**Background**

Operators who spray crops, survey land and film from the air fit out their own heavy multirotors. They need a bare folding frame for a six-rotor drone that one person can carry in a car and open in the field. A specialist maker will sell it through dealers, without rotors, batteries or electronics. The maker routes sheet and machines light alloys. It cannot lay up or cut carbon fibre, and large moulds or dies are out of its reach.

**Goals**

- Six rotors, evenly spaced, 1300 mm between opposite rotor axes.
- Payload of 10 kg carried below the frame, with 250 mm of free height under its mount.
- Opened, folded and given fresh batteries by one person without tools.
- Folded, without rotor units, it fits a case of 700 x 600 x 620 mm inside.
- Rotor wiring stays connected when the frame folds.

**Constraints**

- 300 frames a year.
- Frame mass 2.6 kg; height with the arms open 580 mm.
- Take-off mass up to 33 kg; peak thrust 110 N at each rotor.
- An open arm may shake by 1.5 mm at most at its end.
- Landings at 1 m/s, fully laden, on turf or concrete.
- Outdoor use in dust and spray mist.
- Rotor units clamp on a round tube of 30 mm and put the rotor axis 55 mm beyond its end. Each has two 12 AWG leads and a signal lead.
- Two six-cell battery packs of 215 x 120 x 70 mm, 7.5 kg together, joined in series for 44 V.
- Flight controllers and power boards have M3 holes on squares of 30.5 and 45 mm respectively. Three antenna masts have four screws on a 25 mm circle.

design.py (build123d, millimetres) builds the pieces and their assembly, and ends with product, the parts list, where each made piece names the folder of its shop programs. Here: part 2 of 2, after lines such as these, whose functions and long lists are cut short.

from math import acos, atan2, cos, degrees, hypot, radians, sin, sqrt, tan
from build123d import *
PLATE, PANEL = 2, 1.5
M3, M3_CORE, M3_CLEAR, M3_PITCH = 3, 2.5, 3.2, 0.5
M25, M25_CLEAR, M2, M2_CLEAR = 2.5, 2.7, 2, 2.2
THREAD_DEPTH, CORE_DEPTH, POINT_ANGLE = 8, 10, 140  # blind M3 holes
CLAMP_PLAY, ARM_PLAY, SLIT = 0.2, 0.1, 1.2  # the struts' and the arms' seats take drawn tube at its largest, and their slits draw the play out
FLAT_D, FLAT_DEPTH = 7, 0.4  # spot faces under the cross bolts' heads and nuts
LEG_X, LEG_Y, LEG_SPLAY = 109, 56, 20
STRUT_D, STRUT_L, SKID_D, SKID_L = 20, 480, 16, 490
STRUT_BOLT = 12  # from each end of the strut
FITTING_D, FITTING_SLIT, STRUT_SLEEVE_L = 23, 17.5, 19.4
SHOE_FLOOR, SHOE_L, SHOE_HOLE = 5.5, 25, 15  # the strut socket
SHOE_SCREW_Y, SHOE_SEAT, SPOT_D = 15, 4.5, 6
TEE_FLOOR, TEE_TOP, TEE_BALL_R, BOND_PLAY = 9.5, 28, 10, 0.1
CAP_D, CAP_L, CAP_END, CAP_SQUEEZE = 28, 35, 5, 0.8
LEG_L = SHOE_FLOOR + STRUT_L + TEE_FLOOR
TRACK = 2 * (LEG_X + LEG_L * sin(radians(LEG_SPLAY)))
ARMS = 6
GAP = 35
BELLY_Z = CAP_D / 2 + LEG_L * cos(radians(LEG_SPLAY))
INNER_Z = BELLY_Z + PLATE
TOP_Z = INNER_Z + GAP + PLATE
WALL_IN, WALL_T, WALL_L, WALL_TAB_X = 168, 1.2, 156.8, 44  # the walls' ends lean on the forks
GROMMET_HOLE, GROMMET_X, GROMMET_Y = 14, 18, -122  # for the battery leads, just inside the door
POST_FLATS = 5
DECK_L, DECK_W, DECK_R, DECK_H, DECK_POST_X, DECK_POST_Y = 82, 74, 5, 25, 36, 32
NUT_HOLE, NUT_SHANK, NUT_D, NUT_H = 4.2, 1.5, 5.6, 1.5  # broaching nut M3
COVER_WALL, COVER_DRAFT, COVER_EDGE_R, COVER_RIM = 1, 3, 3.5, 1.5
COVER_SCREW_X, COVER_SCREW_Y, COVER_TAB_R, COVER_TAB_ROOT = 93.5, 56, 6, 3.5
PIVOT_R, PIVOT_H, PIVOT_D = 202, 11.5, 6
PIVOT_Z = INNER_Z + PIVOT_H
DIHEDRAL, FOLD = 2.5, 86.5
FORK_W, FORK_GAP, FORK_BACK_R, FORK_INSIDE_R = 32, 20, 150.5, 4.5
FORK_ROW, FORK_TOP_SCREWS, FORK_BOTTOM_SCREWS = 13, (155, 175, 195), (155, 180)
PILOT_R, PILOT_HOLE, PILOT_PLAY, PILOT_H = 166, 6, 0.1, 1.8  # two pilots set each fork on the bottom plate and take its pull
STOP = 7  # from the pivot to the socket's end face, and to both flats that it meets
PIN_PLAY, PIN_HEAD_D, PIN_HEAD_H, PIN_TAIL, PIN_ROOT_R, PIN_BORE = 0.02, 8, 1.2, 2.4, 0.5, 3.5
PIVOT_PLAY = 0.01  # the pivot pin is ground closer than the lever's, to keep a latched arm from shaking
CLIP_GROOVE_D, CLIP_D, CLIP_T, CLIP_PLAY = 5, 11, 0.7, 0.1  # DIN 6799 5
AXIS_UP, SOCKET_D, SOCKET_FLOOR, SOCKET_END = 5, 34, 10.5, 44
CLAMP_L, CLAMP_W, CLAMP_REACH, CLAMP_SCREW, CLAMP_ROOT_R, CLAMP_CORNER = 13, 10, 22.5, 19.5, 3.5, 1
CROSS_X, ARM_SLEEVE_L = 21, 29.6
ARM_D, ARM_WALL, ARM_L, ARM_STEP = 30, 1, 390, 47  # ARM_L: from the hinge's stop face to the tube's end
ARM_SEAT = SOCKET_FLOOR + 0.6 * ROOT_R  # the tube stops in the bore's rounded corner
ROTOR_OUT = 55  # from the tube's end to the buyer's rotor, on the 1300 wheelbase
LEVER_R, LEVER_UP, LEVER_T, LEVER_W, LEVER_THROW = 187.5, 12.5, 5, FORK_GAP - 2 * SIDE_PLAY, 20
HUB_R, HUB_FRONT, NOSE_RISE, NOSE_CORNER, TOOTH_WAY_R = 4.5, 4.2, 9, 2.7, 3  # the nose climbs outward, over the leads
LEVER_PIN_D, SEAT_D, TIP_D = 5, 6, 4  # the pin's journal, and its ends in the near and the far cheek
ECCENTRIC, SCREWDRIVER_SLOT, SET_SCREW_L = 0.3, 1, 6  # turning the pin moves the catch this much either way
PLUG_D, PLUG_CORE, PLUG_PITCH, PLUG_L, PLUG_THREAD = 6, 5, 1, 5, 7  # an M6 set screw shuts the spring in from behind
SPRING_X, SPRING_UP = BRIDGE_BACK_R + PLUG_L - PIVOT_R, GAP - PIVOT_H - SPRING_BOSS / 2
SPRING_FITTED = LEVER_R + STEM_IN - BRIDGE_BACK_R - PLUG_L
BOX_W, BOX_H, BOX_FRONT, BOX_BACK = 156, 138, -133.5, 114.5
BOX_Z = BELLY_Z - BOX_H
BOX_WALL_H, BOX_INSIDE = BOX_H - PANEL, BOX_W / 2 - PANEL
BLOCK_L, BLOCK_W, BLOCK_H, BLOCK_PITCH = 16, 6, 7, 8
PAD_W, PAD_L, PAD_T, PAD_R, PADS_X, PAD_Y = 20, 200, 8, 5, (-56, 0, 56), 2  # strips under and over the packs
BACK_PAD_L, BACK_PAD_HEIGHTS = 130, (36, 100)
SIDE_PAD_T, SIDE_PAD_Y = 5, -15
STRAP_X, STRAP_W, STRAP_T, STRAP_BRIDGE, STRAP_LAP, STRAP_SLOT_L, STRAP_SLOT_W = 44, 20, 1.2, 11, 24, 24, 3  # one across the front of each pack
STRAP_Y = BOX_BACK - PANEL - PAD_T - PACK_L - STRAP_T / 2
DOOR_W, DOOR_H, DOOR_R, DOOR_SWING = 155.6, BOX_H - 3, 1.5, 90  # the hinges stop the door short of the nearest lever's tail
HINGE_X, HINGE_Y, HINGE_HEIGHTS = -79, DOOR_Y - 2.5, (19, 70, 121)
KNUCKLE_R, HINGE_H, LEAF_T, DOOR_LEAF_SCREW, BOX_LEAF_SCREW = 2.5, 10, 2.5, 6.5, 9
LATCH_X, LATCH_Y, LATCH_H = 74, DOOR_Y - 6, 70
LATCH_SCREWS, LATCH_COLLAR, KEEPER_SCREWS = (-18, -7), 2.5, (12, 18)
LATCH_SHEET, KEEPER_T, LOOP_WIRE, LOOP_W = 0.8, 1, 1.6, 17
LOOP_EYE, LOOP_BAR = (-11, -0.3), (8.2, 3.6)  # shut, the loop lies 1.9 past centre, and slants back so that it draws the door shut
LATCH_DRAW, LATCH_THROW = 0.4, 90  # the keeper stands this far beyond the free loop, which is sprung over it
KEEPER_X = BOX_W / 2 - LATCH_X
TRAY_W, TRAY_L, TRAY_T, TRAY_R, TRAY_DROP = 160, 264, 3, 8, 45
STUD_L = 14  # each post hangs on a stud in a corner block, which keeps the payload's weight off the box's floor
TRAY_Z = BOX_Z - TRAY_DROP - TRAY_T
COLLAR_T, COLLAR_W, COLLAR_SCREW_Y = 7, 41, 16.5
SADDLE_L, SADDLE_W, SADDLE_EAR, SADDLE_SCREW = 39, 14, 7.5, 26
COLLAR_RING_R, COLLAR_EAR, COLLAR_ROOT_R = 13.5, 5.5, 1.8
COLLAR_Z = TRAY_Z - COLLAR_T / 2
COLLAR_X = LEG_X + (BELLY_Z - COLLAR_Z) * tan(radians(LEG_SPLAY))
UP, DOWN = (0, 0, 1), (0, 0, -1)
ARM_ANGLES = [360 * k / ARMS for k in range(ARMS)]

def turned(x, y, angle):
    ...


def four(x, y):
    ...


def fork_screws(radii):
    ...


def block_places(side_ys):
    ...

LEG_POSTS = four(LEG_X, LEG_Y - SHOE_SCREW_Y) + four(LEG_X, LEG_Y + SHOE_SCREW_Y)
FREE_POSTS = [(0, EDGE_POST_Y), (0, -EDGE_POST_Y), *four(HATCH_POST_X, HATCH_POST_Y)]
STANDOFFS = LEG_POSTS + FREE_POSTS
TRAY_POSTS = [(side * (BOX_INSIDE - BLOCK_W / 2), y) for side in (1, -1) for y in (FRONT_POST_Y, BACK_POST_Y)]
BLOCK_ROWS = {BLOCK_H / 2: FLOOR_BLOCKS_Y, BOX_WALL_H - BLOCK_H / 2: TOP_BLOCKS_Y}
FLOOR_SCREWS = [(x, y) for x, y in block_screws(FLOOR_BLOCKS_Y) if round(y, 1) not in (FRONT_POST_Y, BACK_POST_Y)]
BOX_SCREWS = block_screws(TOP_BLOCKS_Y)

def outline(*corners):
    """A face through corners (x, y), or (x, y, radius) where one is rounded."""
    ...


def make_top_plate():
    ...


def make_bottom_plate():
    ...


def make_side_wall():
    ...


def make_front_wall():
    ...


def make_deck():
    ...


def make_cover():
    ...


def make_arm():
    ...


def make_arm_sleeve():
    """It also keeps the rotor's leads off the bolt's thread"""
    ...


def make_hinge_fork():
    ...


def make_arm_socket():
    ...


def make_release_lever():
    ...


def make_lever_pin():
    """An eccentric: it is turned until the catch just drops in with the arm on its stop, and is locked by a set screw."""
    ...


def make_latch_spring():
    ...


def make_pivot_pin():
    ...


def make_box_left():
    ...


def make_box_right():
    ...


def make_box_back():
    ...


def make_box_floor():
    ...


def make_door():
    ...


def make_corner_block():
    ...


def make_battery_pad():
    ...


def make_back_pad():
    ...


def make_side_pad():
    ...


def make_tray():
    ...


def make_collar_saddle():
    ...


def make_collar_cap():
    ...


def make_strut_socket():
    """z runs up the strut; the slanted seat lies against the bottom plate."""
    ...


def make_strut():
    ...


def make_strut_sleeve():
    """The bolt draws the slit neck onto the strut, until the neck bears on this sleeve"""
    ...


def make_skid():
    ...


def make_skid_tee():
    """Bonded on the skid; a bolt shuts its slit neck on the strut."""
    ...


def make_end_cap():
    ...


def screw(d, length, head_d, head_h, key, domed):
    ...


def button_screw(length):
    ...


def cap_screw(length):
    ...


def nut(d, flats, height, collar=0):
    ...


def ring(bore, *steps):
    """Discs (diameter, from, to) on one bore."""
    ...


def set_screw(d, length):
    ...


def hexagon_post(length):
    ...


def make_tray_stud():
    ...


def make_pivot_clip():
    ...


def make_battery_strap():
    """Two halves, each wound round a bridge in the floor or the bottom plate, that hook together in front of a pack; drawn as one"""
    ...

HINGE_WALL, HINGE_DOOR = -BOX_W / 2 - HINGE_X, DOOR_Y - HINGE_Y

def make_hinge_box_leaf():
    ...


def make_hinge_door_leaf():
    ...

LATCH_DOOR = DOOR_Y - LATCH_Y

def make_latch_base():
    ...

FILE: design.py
def make_latch_lever():
    foot = LATCH_DOOR - LATCH_SHEET
    with BuildPart() as lever:
        extrude(outline((2.5, -2.6, 2), (2.5, 2.5, 2), (-6, 2.5), (-10, foot), (-19, foot), (-22, 0), (-26, -1), (-26, -2.6)), amount=5.8, both=True)
        with Locations((-10, LATCH_SHEET - 2.6)):
            Box(40, 10, 10, align=(Align.CENTER, Align.MIN, Align.CENTER), mode=Mode.SUBTRACT)
        with Locations((0, 0)):
            Box(6, 8, 10, mode=Mode.SUBTRACT)
        with BuildSketch(Plane.XZ):
            with Locations((-10, 0)):
                RectangleRounded(32.1, 11.7, 3.5)
                Rectangle(14, 11.7, align=(Align.MIN, Align.CENTER))
        extrude(amount=10, both=True, mode=Mode.INTERSECT)
        with BuildSketch(Plane.XZ.offset(2.6)):
            with Locations((-13, 0)):
                RectangleRounded(16, 5.5, 1)
        extrude(amount=-LATCH_SHEET / 2, mode=Mode.SUBTRACT)
        Hole(1.03)
        with Locations(LOOP_EYE):
            Hole(LOOP_WIRE / 2 + 0.05)
    return lever.part


def make_latch_loop():
    x, y = LOOP_EYE
    points = [(x, y, 4), (x, y, LOOP_W / 2), (*LOOP_BAR, LOOP_W / 2)]
    with BuildPart() as loop:
        with BuildLine() as path:
            FilletPolyline(*points, *[(x, y, -z) for x, y, z in points[::-1]], radius=2)
        with BuildSketch(Plane(points[0])):
            Circle(LOOP_WIRE / 2)
        sweep(path=path.line)
    return loop.part


def loop_slant(throw):
    """The loop's direction while it lies in the keeper's hook, with the lever lifted this far."""
    x, y = turned(*LOOP_EYE, throw)
    return degrees(atan2(LOOP_BAR[1] - y, LOOP_BAR[0] - x))


def make_latch_keeper():
    x, y = [bar + draw for bar, draw in zip(LOOP_BAR, turned(LATCH_DRAW, 0, loop_slant(0)))]
    face, seat, lip, tip, end = KEEPER_X + KEEPER_T, x - LOOP_WIRE / 2, y - LOOP_WIRE / 2 - 0.1, x + 1.2, KEEPER_SCREWS[-1] + 3
    with BuildPart() as keeper:
        extrude(outline((KEEPER_X, end), (KEEPER_X, 6.1), (seat - KEEPER_T, 4.2), (seat - KEEPER_T, lip - KEEPER_T, 1.8), (tip, lip - KEEPER_T), (tip, lip),
                        (seat, lip, 0.8), (seat, 4.8), (face, 6.7), (face, end)), amount=5, both=True)
        with Locations(Plane.YZ), Locations(*[(y, 0) for y in KEEPER_SCREWS]):
            Hole(M2_CLEAR / 2)
    return keeper.part


if __name__ == "__main__":
    def at(point, way=UP):
        return Plane(point, z_dir=way).location

    def where(place, point=(0, 0, 0)):
        return [round(v, 3) for v in (place * Pos(*point)).position]

    def toward(place, way):
        return [round(v, 6) for v in (place * Pos(*way)).position - place.position]

    def names(piece, *numbers):
        return [f"{piece}-{n}" for n in numbers]

    def span(piece, first, last):
        return names(piece, *range(first, last + 1))

    EAST, WEST, BACK, FRONT = (1, 0, 0), (-1, 0, 0), (0, 1, 0), (0, -1, 0)
    hinges = [Rot(0, 0, a) * Pos(PIVOT_R, 0, PIVOT_Z) for a in ARM_ANGLES]
    arms = [h * Rot(0, -DIHEDRAL, 0) for h in hinges]
    levers = [h * Pos(LEVER_R - PIVOT_R, 0, LEVER_UP) for h in hinges]
    walls = [Rot(0, 0, a) * Plane.XZ.offset(WALL_IN).location * Pos(0, INNER_Z) for a in ARM_ANGLES]
    stations = [Rot(0, 0, a) * Pos(0, y, 0) for a in (0, 180) for y in (LEG_Y, -LEG_Y)]
    legs = [s * Pos(LEG_X, 0, BELLY_Z) * Rot(0, -LEG_SPLAY, 0) for s in stations]
    leg_bolts = [leg * Pos(0, 0, -SHOE_FLOOR - STRUT_BOLT) * Rot(-90 * side, 0, 0) for leg, side in zip(legs, (1, -1, 1, -1))]
    tee_bolts = [leg * Pos(0, 0, TEE_FLOOR + STRUT_BOLT - LEG_L) * Rot(0, 90, 0) for leg in legs]
    collars = [s * Pos(COLLAR_X, 0, COLLAR_Z) for s in stations]
    skids = [Pos(side * TRACK / 2, 0, CAP_D / 2) * Rot(90, 0, 0) for side in (1, -1)]
    caps = [skid * Rot(flip, 0, 0) * Pos(0, 0, -SKID_L / 2 - CAP_END) for skid in skids for flip in (0, 180)]
    blocks = [Location((x, y, BOX_Z + PANEL + z), a) for z, row in BLOCK_ROWS.items() for x, y, a in block_places(row)]
    door_hinges = [Pos(HINGE_X, HINGE_Y, BOX_Z + h) for h in HINGE_HEIGHTS]
    latch = Pos(LATCH_X, LATCH_Y, BOX_Z + LATCH_H)
    deck_posts, cover_screws = four(DECK_POST_X, DECK_POST_Y), four(COVER_SCREW_X, COVER_SCREW_Y)

    side_wall, block, strap = make_side_wall(), make_corner_block(), make_battery_strap()
    pad, back_pad, side_pad = make_battery_pad(), make_back_pad(), make_side_pad()
    standoff, deck_post, tray_post = [hexagon_post(length) for length in (GAP, DECK_H, TRAY_DROP)]
    fork, socket, arm, lever = make_hinge_fork(), make_arm_socket(), make_arm(), make_release_lever()
    arm_sleeve, strut_sleeve = make_arm_sleeve(), make_strut_sleeve()
    lever_pin, spring, pivot_pin, clip = make_lever_pin(), make_latch_spring(), make_pivot_pin(), make_pivot_clip()
    shoe, strut, tee, skid, end_cap = make_strut_socket(), make_strut(), make_skid_tee(), make_skid(), make_end_cap()
    saddle, collar_cap, stud = make_collar_saddle(), make_collar_cap(), make_tray_stud()
    box_leaf, door_leaf = make_hinge_box_leaf(), make_hinge_door_leaf()
    m3x6, m3x8, m3x12, m3x30 = [button_screw(length) for length in (6, 8, 12, 30)]
    clamp_screw, collar_screw, arm_bolt = cap_screw(10), cap_screw(12), cap_screw(40)
    hinge_screw, latch_screw = screw(M25, 4, 4.7, 1.4, 1.5, True), screw(M2, 5, 4, 1.6, 1.3, True)
    locknut, latch_nut = nut(M3, 5.5, 2.4, 1.6), nut(M2, 4, 1.6)
    press_nut = ring(M3, (NUT_D, 0, NUT_H), (NUT_HOLE, -NUT_SHANK, 0))
    grommet = ring(10, (18, -1.5, 0), (GROMMET_HOLE, 0, PLATE), (18, PLATE, PLATE + 1.5))
    lock_screw, plug = set_screw(M3, SET_SCREW_L), set_screw(PLUG_D, PLUG_L)
    arm_flat, neck_flat = SOCKET_D / 2 - FLAT_DEPTH, FITTING_D / 2 - FLAT_DEPTH

    assembly = Compound(children=[
        Pos(0, 0, BELLY_Z) * make_bottom_plate(),  # Bottom plate-1
        Pos(0, 0, TOP_Z - PLATE) * make_top_plate(),  # Top plate-1
        walls[0] * make_front_wall(),  # Front wall-1
        *[place * side_wall for place in walls[1:]],  # Side wall
        *[Pos(x, y, INNER_Z) * standoff for x, y in STANDOFFS],  # Standoff
        *[Pos(x, y, INNER_Z) * deck_post for x, y in deck_posts],  # Deck post
        Pos(0, 0, INNER_Z + DECK_H) * make_deck(),  # Deck-1
        *[Pos(side * GROMMET_X, GROMMET_Y, BELLY_Z) * grommet for side in (1, -1)],  # Grommet
        Pos(0, 0, TOP_Z) * make_cover(),  # Cover-1
        *[at((x, y, TOP_Z - PLATE), DOWN) * press_nut for x, y in cover_screws],  # Press nut
        *[Pos(x, y, TOP_Z + COVER_WALL) * m3x6 for x, y in cover_screws],  # Cover screw
        *[Pos(x, y, TOP_Z) * m3x8 for x, y in fork_screws(FORK_TOP_SCREWS) + STANDOFFS],  # Top screw
        *[at((x, y, BELLY_Z), DOWN) * m3x8 for x, y in fork_screws(FORK_BOTTOM_SCREWS) + FREE_POSTS + deck_posts],  # Bottom screw
        *[Pos(x, y, INNER_Z + DECK_H + PANEL) * m3x6 for x, y in deck_posts],  # Deck screw

        *[h * fork for h in hinges],  # Hinge fork
        *[place * Rot(90, 0, NOSE_RISE) * lever for place in levers],  # Release lever
        *[place * Pos(0, -FORK_W / 2, -ECCENTRIC) * Rot(-90, 0, 180) * lever_pin for place in levers],  # Lever pin
        *[place * Pos(0, -FORK_ROW, (SEAT_D - PIN_PLAY) / 2 - ECCENTRIC + SET_SCREW_L) * lock_screw for place in levers],  # Lever pin screw
        *[h * at((SPRING_X - PLUG_L, 0, SPRING_UP), WEST) * plug for h in hinges],  # Spring plug
        *[h * at((SPRING_X, 0, SPRING_UP), EAST) * spring for h in hinges],  # Latch spring
        *[h * at((0, -FORK_W / 2, 0), BACK) * pivot_pin for h in hinges],  # Pivot pin
        *[h * Pos(0, FORK_W / 2 + 1.5 * CLIP_PLAY, 0) * Rot(-90, 0, 90) * clip for h in hinges],  # Pivot clip
        *[a * socket for a in arms],  # Arm socket
        *[a * Pos(ARM_SEAT, 0, AXIS_UP) * arm for a in arms],  # Arm
        *[a * Pos(CROSS_X, 0, AXIS_UP) * arm_sleeve for a in arms],  # Arm sleeve
        *[a * at((SOCKET_END - CLAMP_L / 2, -CLAMP_W / 2, AXIS_UP - CLAMP_SCREW), FRONT) * clamp_screw for a in arms],  # Clamp screw
        *[a * at((CROSS_X, 0, AXIS_UP - arm_flat), DOWN) * arm_bolt for a in arms],  # Arm bolt
        *[a * Pos(CROSS_X, 0, AXIS_UP + arm_flat) * locknut for a in arms],  # Arm nut

        Pos(0, 0, BOX_Z) * make_box_floor(),  # Box floor-1
        Plane.YZ.offset(-BOX_W / 2).location * Pos(0, BOX_Z + PANEL) * make_box_left(),  # Box left-1
        Plane.YZ.offset(BOX_INSIDE).location * Pos(0, BOX_Z + PANEL) * make_box_right(),  # Box right-1
        Plane.XZ.offset(-BOX_BACK).location * Pos(0, BOX_Z + PANEL) * make_box_back(),  # Box back-1
        *[place * block for place in blocks],  # Corner block
        *[place * at((0, BLOCK_W / 2 + PANEL, 0), BACK) * m3x6 for place in blocks],  # Wall screw
        *[at((x, y, BOX_Z), DOWN) * m3x6 for x, y in FLOOR_SCREWS],  # Floor screw
        *[Pos(x, y, INNER_Z) * m3x8 for x, y in BOX_SCREWS],  # Box screw
        *[Pos(x, PAD_Y, z) * pad for z in (BOX_Z + PANEL, BELLY_Z - PAD_T) for x in PADS_X],  # Battery pad
        *[Pos(0, BOX_BACK - PANEL, BOX_Z + PANEL + z) * Rot(90, 0, 90) * back_pad for z in BACK_PAD_HEIGHTS],  # Back pad
        *[Pos(side * BOX_INSIDE, SIDE_PAD_Y, BOX_Z + LATCH_H) * Rot(0, -90 * side, 0) * side_pad for side in (1, -1)],  # Side pad
        *[Pos(side * STRAP_X, STRAP_Y, BOX_Z) * strap for side in (1, -1)],  # Battery strap
        Plane.XZ.offset(-BOX_FRONT).location * Pos(0, BOX_Z) * make_door(),  # Door-1
        *[place * box_leaf for place in door_hinges],  # Hinge box leaf
        *[place * door_leaf for place in door_hinges],  # Hinge door leaf
        *[place * at((HINGE_WALL + PANEL, BOX_LEAF_SCREW, 0), EAST) * hinge_screw for place in door_hinges],  # Hinge screw
        *[place * at((DOOR_LEAF_SCREW, HINGE_DOOR + PANEL, 0), BACK) * hinge_screw for place in door_hinges],  # Hinge screw
        latch * make_latch_base(),  # Latch base-1
        latch * make_latch_lever(),  # Latch lever-1
        latch * make_latch_loop(),  # Latch loop-1
        latch * make_latch_keeper(),  # Latch keeper-1
        *[latch * at((x, LATCH_DOOR + PANEL, 0), BACK) * latch_screw for x in LATCH_SCREWS],  # Latch screw
        *[latch * at((KEEPER_X - PANEL, y, 0), WEST) * latch_screw for y in KEEPER_SCREWS],  # Latch screw
        *[latch * at((KEEPER_X + KEEPER_T, y, 0), EAST) * latch_nut for y in KEEPER_SCREWS],  # Latch nut

        Pos(0, 0, TRAY_Z) * make_tray(),  # Tray-1
        *[Pos(x, y, TRAY_Z + TRAY_T) * tray_post for x, y in TRAY_POSTS],  # Tray post
        *[Pos(x, y, BOX_Z + PANEL + BLOCK_H) * stud for x, y in TRAY_POSTS],  # Tray stud
        *[at((x, y, TRAY_Z), DOWN) * m3x8 for x, y in TRAY_POSTS],  # Tray screw
        *[c * Pos(-SADDLE_SCREW, 0, COLLAR_T / 2 + TRAY_T) * m3x8 for c in collars],  # Tray screw
        *[c * saddle for c in collars],  # Collar saddle
        *[c * collar_cap for c in collars],  # Collar cap
        *[c * at((COLLAR_EAR, side * COLLAR_SCREW_Y, 0), EAST) * collar_screw for c in collars for side in (1, -1)],  # Collar screw
        *[leg * shoe for leg in legs],  # Strut socket
        *[at((x, y, BELLY_Z - SHOE_SEAT), DOWN) * m3x12 for x, y in LEG_POSTS],  # Strut socket screw
        *[leg * Pos(0, 0, -SHOE_FLOOR) * strut for leg in legs],  # Strut
        *[leg * Pos(0, 0, -LEG_L) * tee for leg in legs],  # Skid tee
        *[place * strut_sleeve for place in leg_bolts + tee_bolts],  # Strut sleeve
        *[place * Pos(0, 0, neck_flat) * m3x30 for place in leg_bolts + tee_bolts],  # Strut bolt
        *[place * at((0, 0, -neck_flat), DOWN) * locknut for place in leg_bolts + tee_bolts],  # Strut nut
        *[place * skid for place in skids],  # Skid
        *[place * end_cap for place in caps],  # End cap
    ])

    def made(piece, material, finish):
        return {piece: {"folder": piece.lower().replace(" ", "_"), "material": material, "finish": finish}}

    def bought(name, finish, *pieces, **more):
        return {piece: {"bought": name, "finish": finish, **more} for piece in pieces}

    def put(copies, way, travel):
        return {"put": copies, "from": list(way), "travel": travel}

    def tapped(start, end, d=M25, pitch=0.45):
        return [{"male": False, "d": d, "pitch": pitch, "from": start, "to": end}]

    CARBON, TUBE, BLACK, RED, STAINLESS = "#1d2026 plastic", "#1d2026 anodised", "#14161a anodised", "#b3202c anodised", "stainless steel"
    DOOR_HINGE, TOGGLE = "miniature stop hinge 10 mm, 90 degrees, tapped M2.5", "stainless toggle latch 35 mm with a spring-wire loop"
    pieces = {}
    for piece in ("Top plate", "Bottom plate", "Front wall", "Side wall", "Deck", "Box floor", "Box left", "Box right", "Box back", "Door", "Tray"):
        pieces |= made(piece, "phenolic laminate", CARBON)
    for piece in ("Hinge fork", "Arm socket"):
        pieces |= made(piece, "aluminium 7075-T6", BLACK)
    for piece in ("Strut socket", "Skid tee", "Collar saddle", "Collar cap", "Corner block"):
        pieces |= made(piece, "aluminium 6061-T6", BLACK)
    for piece in ("Arm sleeve", "Strut sleeve"):
        pieces |= made(piece, "aluminium 6061-T6", "anodised aluminium")
    for piece in ("Battery pad", "Back pad", "Side pad"):
        pieces |= made(piece, "foam", "black foam")
    pieces |= made("Arm", "aluminium 6061-T6", TUBE) | made("Strut", "aluminium 7075-T6", TUBE) | made("Skid", "aluminium 7075-T6", TUBE)
    pieces |= made("Release lever", "aluminium 7075-T6", RED) | made("Cover", "ABS", "#1a1f2b plastic") | made("End cap", "rubber EPDM", "black rubber")
    pieces |= made("Pivot pin", "stainless steel 420", "stainless steel") | made("Lever pin", "alloy steel 42CrMo4", "nickel") | made("Latch spring", "stainless steel 304", "stainless steel")
    for piece, length in (("Standoff", GAP), ("Deck post", DECK_H), ("Tray post", TRAY_DROP)):
        ends = tapped([0, 0, 0], [0, 0, THREAD_DEPTH], M3, M3_PITCH) + tapped([0, 0, length], [0, 0, length - THREAD_DEPTH], M3, M3_PITCH)
        pieces |= bought(f"aluminium hexagon standoff M3 x {length}, {POST_FLATS} across flats, tapped at both ends", BLACK, piece, material="aluminium 6061-T6", threads=ends)
    # Screws and studs in tapped holes and the two plain nuts take medium threadlocker.
    pieces |= bought(f"ISO4026 M3x{SET_SCREW_L}", STAINLESS, "Lever pin screw") | bought(f"ISO4026 M{PLUG_D}x{PLUG_L}", STAINLESS, "Spring plug")
    pieces |= bought("ISO7380 M3x6", STAINLESS, "Cover screw", "Deck screw", "Wall screw", "Floor screw")
    pieces |= bought("ISO7380 M3x8", STAINLESS, "Top screw", "Bottom screw", "Box screw", "Tray screw")
    pieces |= bought("ISO7380 M3x12", STAINLESS, "Strut socket screw") | bought("ISO7380 M3x30", STAINLESS, "Strut bolt") | bought("ISO4762 M3x40", STAINLESS, "Arm bolt")
    pieces |= bought("ISO4762 M3x10", STAINLESS, "Clamp screw") | bought("ISO4762 M3x12", STAINLESS, "Collar screw")
    pieces |= bought("ISO10511 M3", STAINLESS, "Arm nut", "Strut nut") | bought(f"ROD M3x{STUD_L}", STAINLESS, "Tray stud")
    pieces |= bought("broaching nut M3 for laminate, knurled shank, 4.2 mm hole", "stainless steel", "Press nut", material="stainless steel 303", grams=0.3,
                     threads=tapped([0, 0, -NUT_SHANK], [0, 0, NUT_H], M3, M3_PITCH))
    pieces |= bought("ISO7380 M2.5x4", STAINLESS, "Hinge screw") | bought("ISO7045 M2x5", "stainless steel", "Latch screw") | bought("ISO4032 M2", "stainless steel", "Latch nut")
    pieces |= bought(f"DIN6799 {CLIP_GROOVE_D}", STAINLESS, "Pivot clip")
    pieces |= bought("rubber grommet for a 14 mm hole in 2 mm sheet", "black rubber", "Grommet", material="rubber", grams=0.8)
    pieces |= bought("two-part hook-and-loop strap 20 x 250, double-sided", "black fabric", "Battery strap", material="fabric", grams=4)
    pieces |= bought(DOOR_HINGE, "black paint", "Hinge box leaf", material="zinc", grams=2.4, threads=tapped([HINGE_WALL, BOX_LEAF_SCREW, 0], [HINGE_WALL - LEAF_T, BOX_LEAF_SCREW, 0]))
    pieces |= bought(DOOR_HINGE, "black paint", "Hinge door leaf", material="zinc", grams=1.8, threads=tapped([DOOR_LEAF_SCREW, HINGE_DOOR, 0], [DOOR_LEAF_SCREW, HINGE_DOOR - LEAF_T, 0]))
    for piece, grams in (("Latch base", 2.5), ("Latch lever", 3.2), ("Latch loop", 1)):
        pieces |= bought(TOGGLE, "stainless steel", piece, material="stainless steel 304", grams=grams)
    pieces["Latch loop"] |= {"material": "stainless spring steel 301", "flexible": True}
    pieces["Latch base"]["threads"] = [hole for x in LATCH_SCREWS for hole in tapped([x, LATCH_DOOR, 0], [x, LATCH_DOOR - LATCH_COLLAR, 0], M2, 0.4)]
    pieces |= bought("keeper for a toggle latch", "stainless steel", "Latch keeper", material="stainless steel 304", grams=1.8)

    bodies = {"frame": ["Bottom plate-1"]}
    joints, stops, springs, joins, order, fit_forks, fit_arms = [], [], [], [], [], [], []
    for n, (hinge, place, pin) in enumerate(zip(hinges, arms, levers), 1):
        fold, release = f"fold {n}", f"release {n}"
        bodies[f"arm {n}"] = [f"{piece}-{n}" for piece in ("Arm socket", "Arm", "Arm sleeve", "Clamp screw", "Arm bolt", "Arm nut")]
        bodies[f"lever {n}"] = [f"Release lever-{n}"]
        joints += [{"name": release, "type": "hinge", "on": "frame", "moves": f"lever {n}", "at": where(pin), "axis": toward(hinge, FRONT), "range": [0, LEVER_THROW]},
                   {"name": fold, "type": "hinge", "on": "frame", "moves": f"arm {n}", "at": where(hinge), "axis": toward(hinge, BACK), "range": [0, FOLD],
                    "after": {release: LEVER_THROW}, "holds_by": [f"Release lever-{n}", f"Arm socket-{n}"]}]
        stops += [{"joint": fold, "at": end, "between": [f"Arm socket-{n}", f"Hinge fork-{n}"]} for end in (0, FOLD)]
        stops += [{"joint": release, "at": end, "between": [f"Release lever-{n}", f"Hinge fork-{n}"]} for end in (0, LEVER_THROW)]
        springs += [{"copy": f"Latch spring-{n}", "from": ["frame", where(hinge, (SPRING_X, 0, SPRING_UP))], "to": [f"lever {n}", where(hinge, (SPRING_X + SPRING_FITTED, 0, SPRING_UP))]}]
        joins += [[f"Arm-{n}", f"Arm socket-{n}", "clamp"]]
        order += [{"group": f"tube {n}", "steps": [{"put": [f"Arm-{n}"]}, put([f"Arm sleeve-{n}"], toward(place, UP), 35)]},
                  {"group": f"arm {n}", "steps": [
                      {"put": [f"Arm socket-{n}"]},
                      put([f"@tube {n}"], toward(place, EAST), 40),
                      put([f"Arm bolt-{n}"], toward(place, DOWN), 45),
                      put([f"Arm nut-{n}"], toward(place, UP), 10),
                      put([f"Clamp screw-{n}"], toward(place, FRONT), 25)]},
                  {"group": f"hinge {n}", "steps": [
                      {"put": [f"Hinge fork-{n}"]},
                      put([f"Release lever-{n}"], toward(hinge, EAST), 40),
                      put([f"Lever pin-{n}"], toward(hinge, FRONT), 35),
                      put([f"Latch spring-{n}"], toward(hinge, WEST), 35),
                      put([f"Spring plug-{n}"], toward(hinge, WEST), 20)]}]
        fit_forks += [{"put": [f"@hinge {n}"], "path": [[0, 0, PILOT_H + 0.5], [50 * v for v in toward(hinge, EAST)]]}, put(span("Bottom screw", 4 * n - 3, 4 * n), DOWN, 20)]
        fit_arms += [{"put": [f"@arm {n}"], "path": [[5 * v for v in toward(place, DOWN)], [25 * v for v in toward(place, EAST)]]},
                     put([f"Pivot pin-{n}"], toward(hinge, FRONT), 40),
                     put([f"Pivot clip-{n}"], toward(hinge, UP), 30),
                     put([f"Lever pin screw-{n}"], UP, 10)]

    bodies["door"] = ["Door-1", "Latch base-1", *span("Hinge door leaf", 1, 3), *span("Hinge screw", 4, 6), *span("Latch screw", 1, 2)]
    bodies["toggle"], bodies["loop"] = ["Latch lever-1"], ["Latch loop-1"]
    LOOP_HOOKED, LOOP_SWING = round(LATCH_THROW + loop_slant(0) - loop_slant(LATCH_THROW), 1), 80  # the loop turns in its eyes as the lever lifts, and is then swung clear
    joints += [{"name": "door", "type": "hinge", "on": "frame", "moves": "door", "at": where(door_hinges[1]), "axis": DOWN, "range": [0, DOOR_SWING],
                "after": {"toggle": LATCH_THROW, "loop": LOOP_SWING}, "holds_by": ["Latch loop-1", "Latch keeper-1"]},
               {"name": "toggle", "type": "hinge", "on": "door", "moves": "toggle", "at": where(latch), "axis": UP, "range": [0, LATCH_THROW]},
               {"name": "loop", "type": "hinge", "on": "toggle", "moves": "loop", "at": where(latch, (*LOOP_EYE, 0)), "axis": DOWN, "slack": True, "after": {"toggle": LATCH_THROW}}]
    stops += [{"joint": "door", "at": 0, "between": ["Door-1", "Box right-1"]}, {"joint": "door", "at": DOOR_SWING, "between": ["Hinge door leaf-2", "Hinge box leaf-2"]},
              {"joint": "toggle", "at": 0, "between": ["Latch lever-1", "Latch base-1"]}]
    for n in range(1, 5):
        joins += [[f"Strut-{n}", f"{fitting}-{n}", "clamp"] for fitting in ("Strut socket", "Skid tee", "Collar saddle", "Collar cap")]
        joins += [[f"Skid-{(n + 1) // 2}", f"Skid tee-{n}", "glue"], [f"End cap-{n}", f"Skid-{(n + 1) // 2}", "press"], [f"Press nut-{n}", "Top plate-1", "press"]]
    joins += [[f"Battery pad-{n}", "Box floor-1" if n <= 3 else "Bottom plate-1", "glue"] for n in range(1, 7)]
    joins += [["Back pad-1", "Box back-1", "glue"], ["Back pad-2", "Box back-1", "glue"], ["Side pad-1", "Box right-1", "glue"], ["Side pad-2", "Box left-1", "glue"]]
    joins += [[f"Battery strap-{n}", plate, "tie"] for n in (1, 2) for plate in ("Box floor-1", "Bottom plate-1")]

    order += [{"put": ["Bottom plate-1"]},
              put(span("Standoff", 1, len(STANDOFFS)) + span("Deck post", 1, 4), UP, 10),
              put(span("Strut socket", 1, 4), DOWN, 10),
              put(span("Strut socket screw", 1, 8) + span("Bottom screw", 25, 34), DOWN, 35),
              put(span("Grommet", 1, 2), UP, 10),
              put(["Deck-1"], UP, 20),
              put(span("Deck screw", 1, 4), UP, 20),
              *fit_forks,
              put(span("Battery pad", 4, 6), DOWN, 15),
              {"group": "door", "steps": [
                  {"put": ["Door-1"]},
                  put(["Latch base-1", "Latch lever-1", "Latch loop-1"], FRONT, 10),
                  put(span("Latch screw", 1, 2), BACK, 10),
                  *[put([f"Hinge box leaf-{n}", f"Hinge door leaf-{n}"], WEST, 15) for n in (1, 2, 3)],
                  put(span("Hinge screw", 4, 6), BACK, 10)]},
              {"group": "left side", "steps": [{"put": ["Box left-1"]}, put(["Side pad-2"], EAST, 10), put(["@door"], FRONT, 20), put(span("Hinge screw", 1, 3), EAST, 10)]},
              {"group": "right side", "steps": [
                  {"put": ["Box right-1"]},
                  put(["Side pad-1"], WEST, 10),
                  put(["Latch keeper-1"], EAST, 10),
                  put(span("Latch screw", 3, 4), WEST, 10),
                  put(span("Latch nut", 1, 2), EAST, 10)]},
              {"group": "back", "steps": [{"put": ["Box back-1"]}, put(span("Back pad", 1, 2), FRONT, 15)]},

              {"group": "box", "steps": [
                  {"put": ["Box floor-1"]},
                  put(span("Corner block", 1, 8), UP, 10),
                  put(span("Tray stud", 1, 4), DOWN, 15),
                  put(span("Floor screw", 1, len(FLOOR_SCREWS)), DOWN, 15),
                  put(span("Tray post", 1, 4), DOWN, 10),
                  put(span("Battery pad", 1, 3), UP, 15),
                  put(["@back"], BACK, 20),
                  put(["@right side"], EAST, 20),
                  put(["@left side"], WEST, 20),
                  put(span("Corner block", 9, 14), UP, 15),
                  put(names("Wall screw", 1, 2, 3, 9, 10), EAST, 15),
                  put(names("Wall screw", 4, 5, 6, 11, 12), WEST, 15),
                  put(names("Wall screw", 7, 8, 13, 14), BACK, 15)]},
              put(["@box"], DOWN, 50),
              put(span("Box screw", 1, 12), UP, 50),
              *[{"put": [f"Battery strap-{n}"], "in_place": "threaded"} for n in (1, 2)],
              *fit_arms,
              put(["Front wall-1", *span("Side wall", 1, 5)], UP, 60),
              {"group": "lid", "steps": [{"put": ["Top plate-1"]}, put(span("Press nut", 1, 4), DOWN, 5)]},
              put(["@lid"], UP, 30),
              put(span("Top screw", 1, 50), UP, 20),
              *[step for n, (leg, bolt) in enumerate(zip(legs, leg_bolts), 1) for step in (
                  {"group": f"strut {n}", "steps": [{"put": [f"Strut-{n}"]}, put([f"Strut sleeve-{n}"], toward(bolt, UP), 25), put([f"Strut sleeve-{n + 4}"], toward(leg, EAST), 25)]},
                  put([f"@strut {n}"], toward(leg, DOWN), 30), put([f"Strut bolt-{n}"], toward(bolt, UP), 35), put([f"Strut nut-{n}"], toward(bolt, DOWN), 10))],
              {"group": "tray", "steps": [{"put": ["Tray-1"]}, put(span("Collar saddle", 1, 4), DOWN, 10), put(span("Tray screw", 5, 8), UP, 15)]},
              put(["@tray"], DOWN, 300),
              put(span("Tray screw", 1, 4), DOWN, 15)]
    for side, way in enumerate((EAST, WEST)):
        first, second, leg, bolt = 2 * side + 1, 2 * side + 2, legs[2 * side], tee_bolts[2 * side]
        order += [put(span("Collar cap", first, second), way, 20),
                  put(span("Collar screw", 4 * side + 1, 4 * side + 4), way, 25),
                  {"group": f"skid {side + 1}", "steps": [
                      {"put": [f"Skid-{side + 1}"]},
                      *[put([f"Skid tee-{n}"], toward(leg, end), SKID_L / 2) for n, end in ((first, BACK), (second, FRONT))],
                      *[put([f"End cap-{n}"], toward(caps[n - 1], DOWN), 35) for n in (first, second)]]},
                  put([f"@skid {side + 1}"], toward(leg, DOWN), 30),
                  put(span("Strut bolt", first + 4, second + 4), toward(bolt, UP), 35),
                  put(span("Strut nut", first + 4, second + 4), toward(bolt, DOWN), 10)]
    order += [put(["Cover-1"], UP, 20), put(span("Cover screw", 1, 4), UP, 40)]

    def all_arms(joint, value):
        return {f"{joint} {n}": value for n in range(1, ARMS + 1)}

    product = {
        "name": "Folding hexacopter frame, 1300 class",
        "yearly": 300,
        "pieces": pieces,
        "bodies": bodies,
        "joins": joins,
        "joints": joints,
        "stops": stops,
        "springs": springs,
        "bends": [["Latch loop-1", "Latch keeper-1"]],
        "order": order,
        "show": [{"move": all_arms("release", LEVER_THROW), "seconds": 0.4},
                 {"move": all_arms("fold", FOLD), "seconds": 1.5},
                 {"move": all_arms("fold", 0), "seconds": 1.5},
                 {"move": all_arms("release", 0), "seconds": 0.3},
                 {"move": {"toggle": LATCH_THROW, "loop": LOOP_HOOKED}, "seconds": 0.3},
                 {"move": {"loop": LOOP_SWING}, "seconds": 0.3},
                 {"move": {"door": DOOR_SWING}, "seconds": 0.9},
                 {"move": {"door": 0}, "seconds": 0.8},
                 {"move": {"loop": LOOP_HOOKED}, "seconds": 0.2},
                 {"move": {"toggle": 0, "loop": 0}, "seconds": 0.2}],
        # The frame is sold bare: rotors, packs, boards and leads are the buyer's, and it has no drives or cables of its own.
        "tools": [{"on": "Tray-1", "at": [0, 0, TRAY_Z], "payload_kg": 10}],
        "carries": [{"on": ["Tray-1"], "newtons": 100}, {"on": ["Box floor-1"], "newtons": 75}],
        "tolerances": {"Arm socket": {"features": [{"at": [SOCKET_END - CLAMP_L, 0, AXIS_UP + (ARM_D + ARM_PLAY) / 2], "size": "H8"}]},
                       "Pivot pin": {"features": [{"at": [(PIVOT_D - PIVOT_PLAY) / 2, 0, FORK_W / 2], "size": "js6"}]}},
        "spec": {"size": [1190, None, 580], "grams": 2600,
                 "loads": [{"on": "Arm-1", "newtons": 110, "way": UP, "at": where(arms[0], (STOP + ARM_L + ROTOR_OUT, 0, AXIS_UP + ARM_STEP))}]},
    }
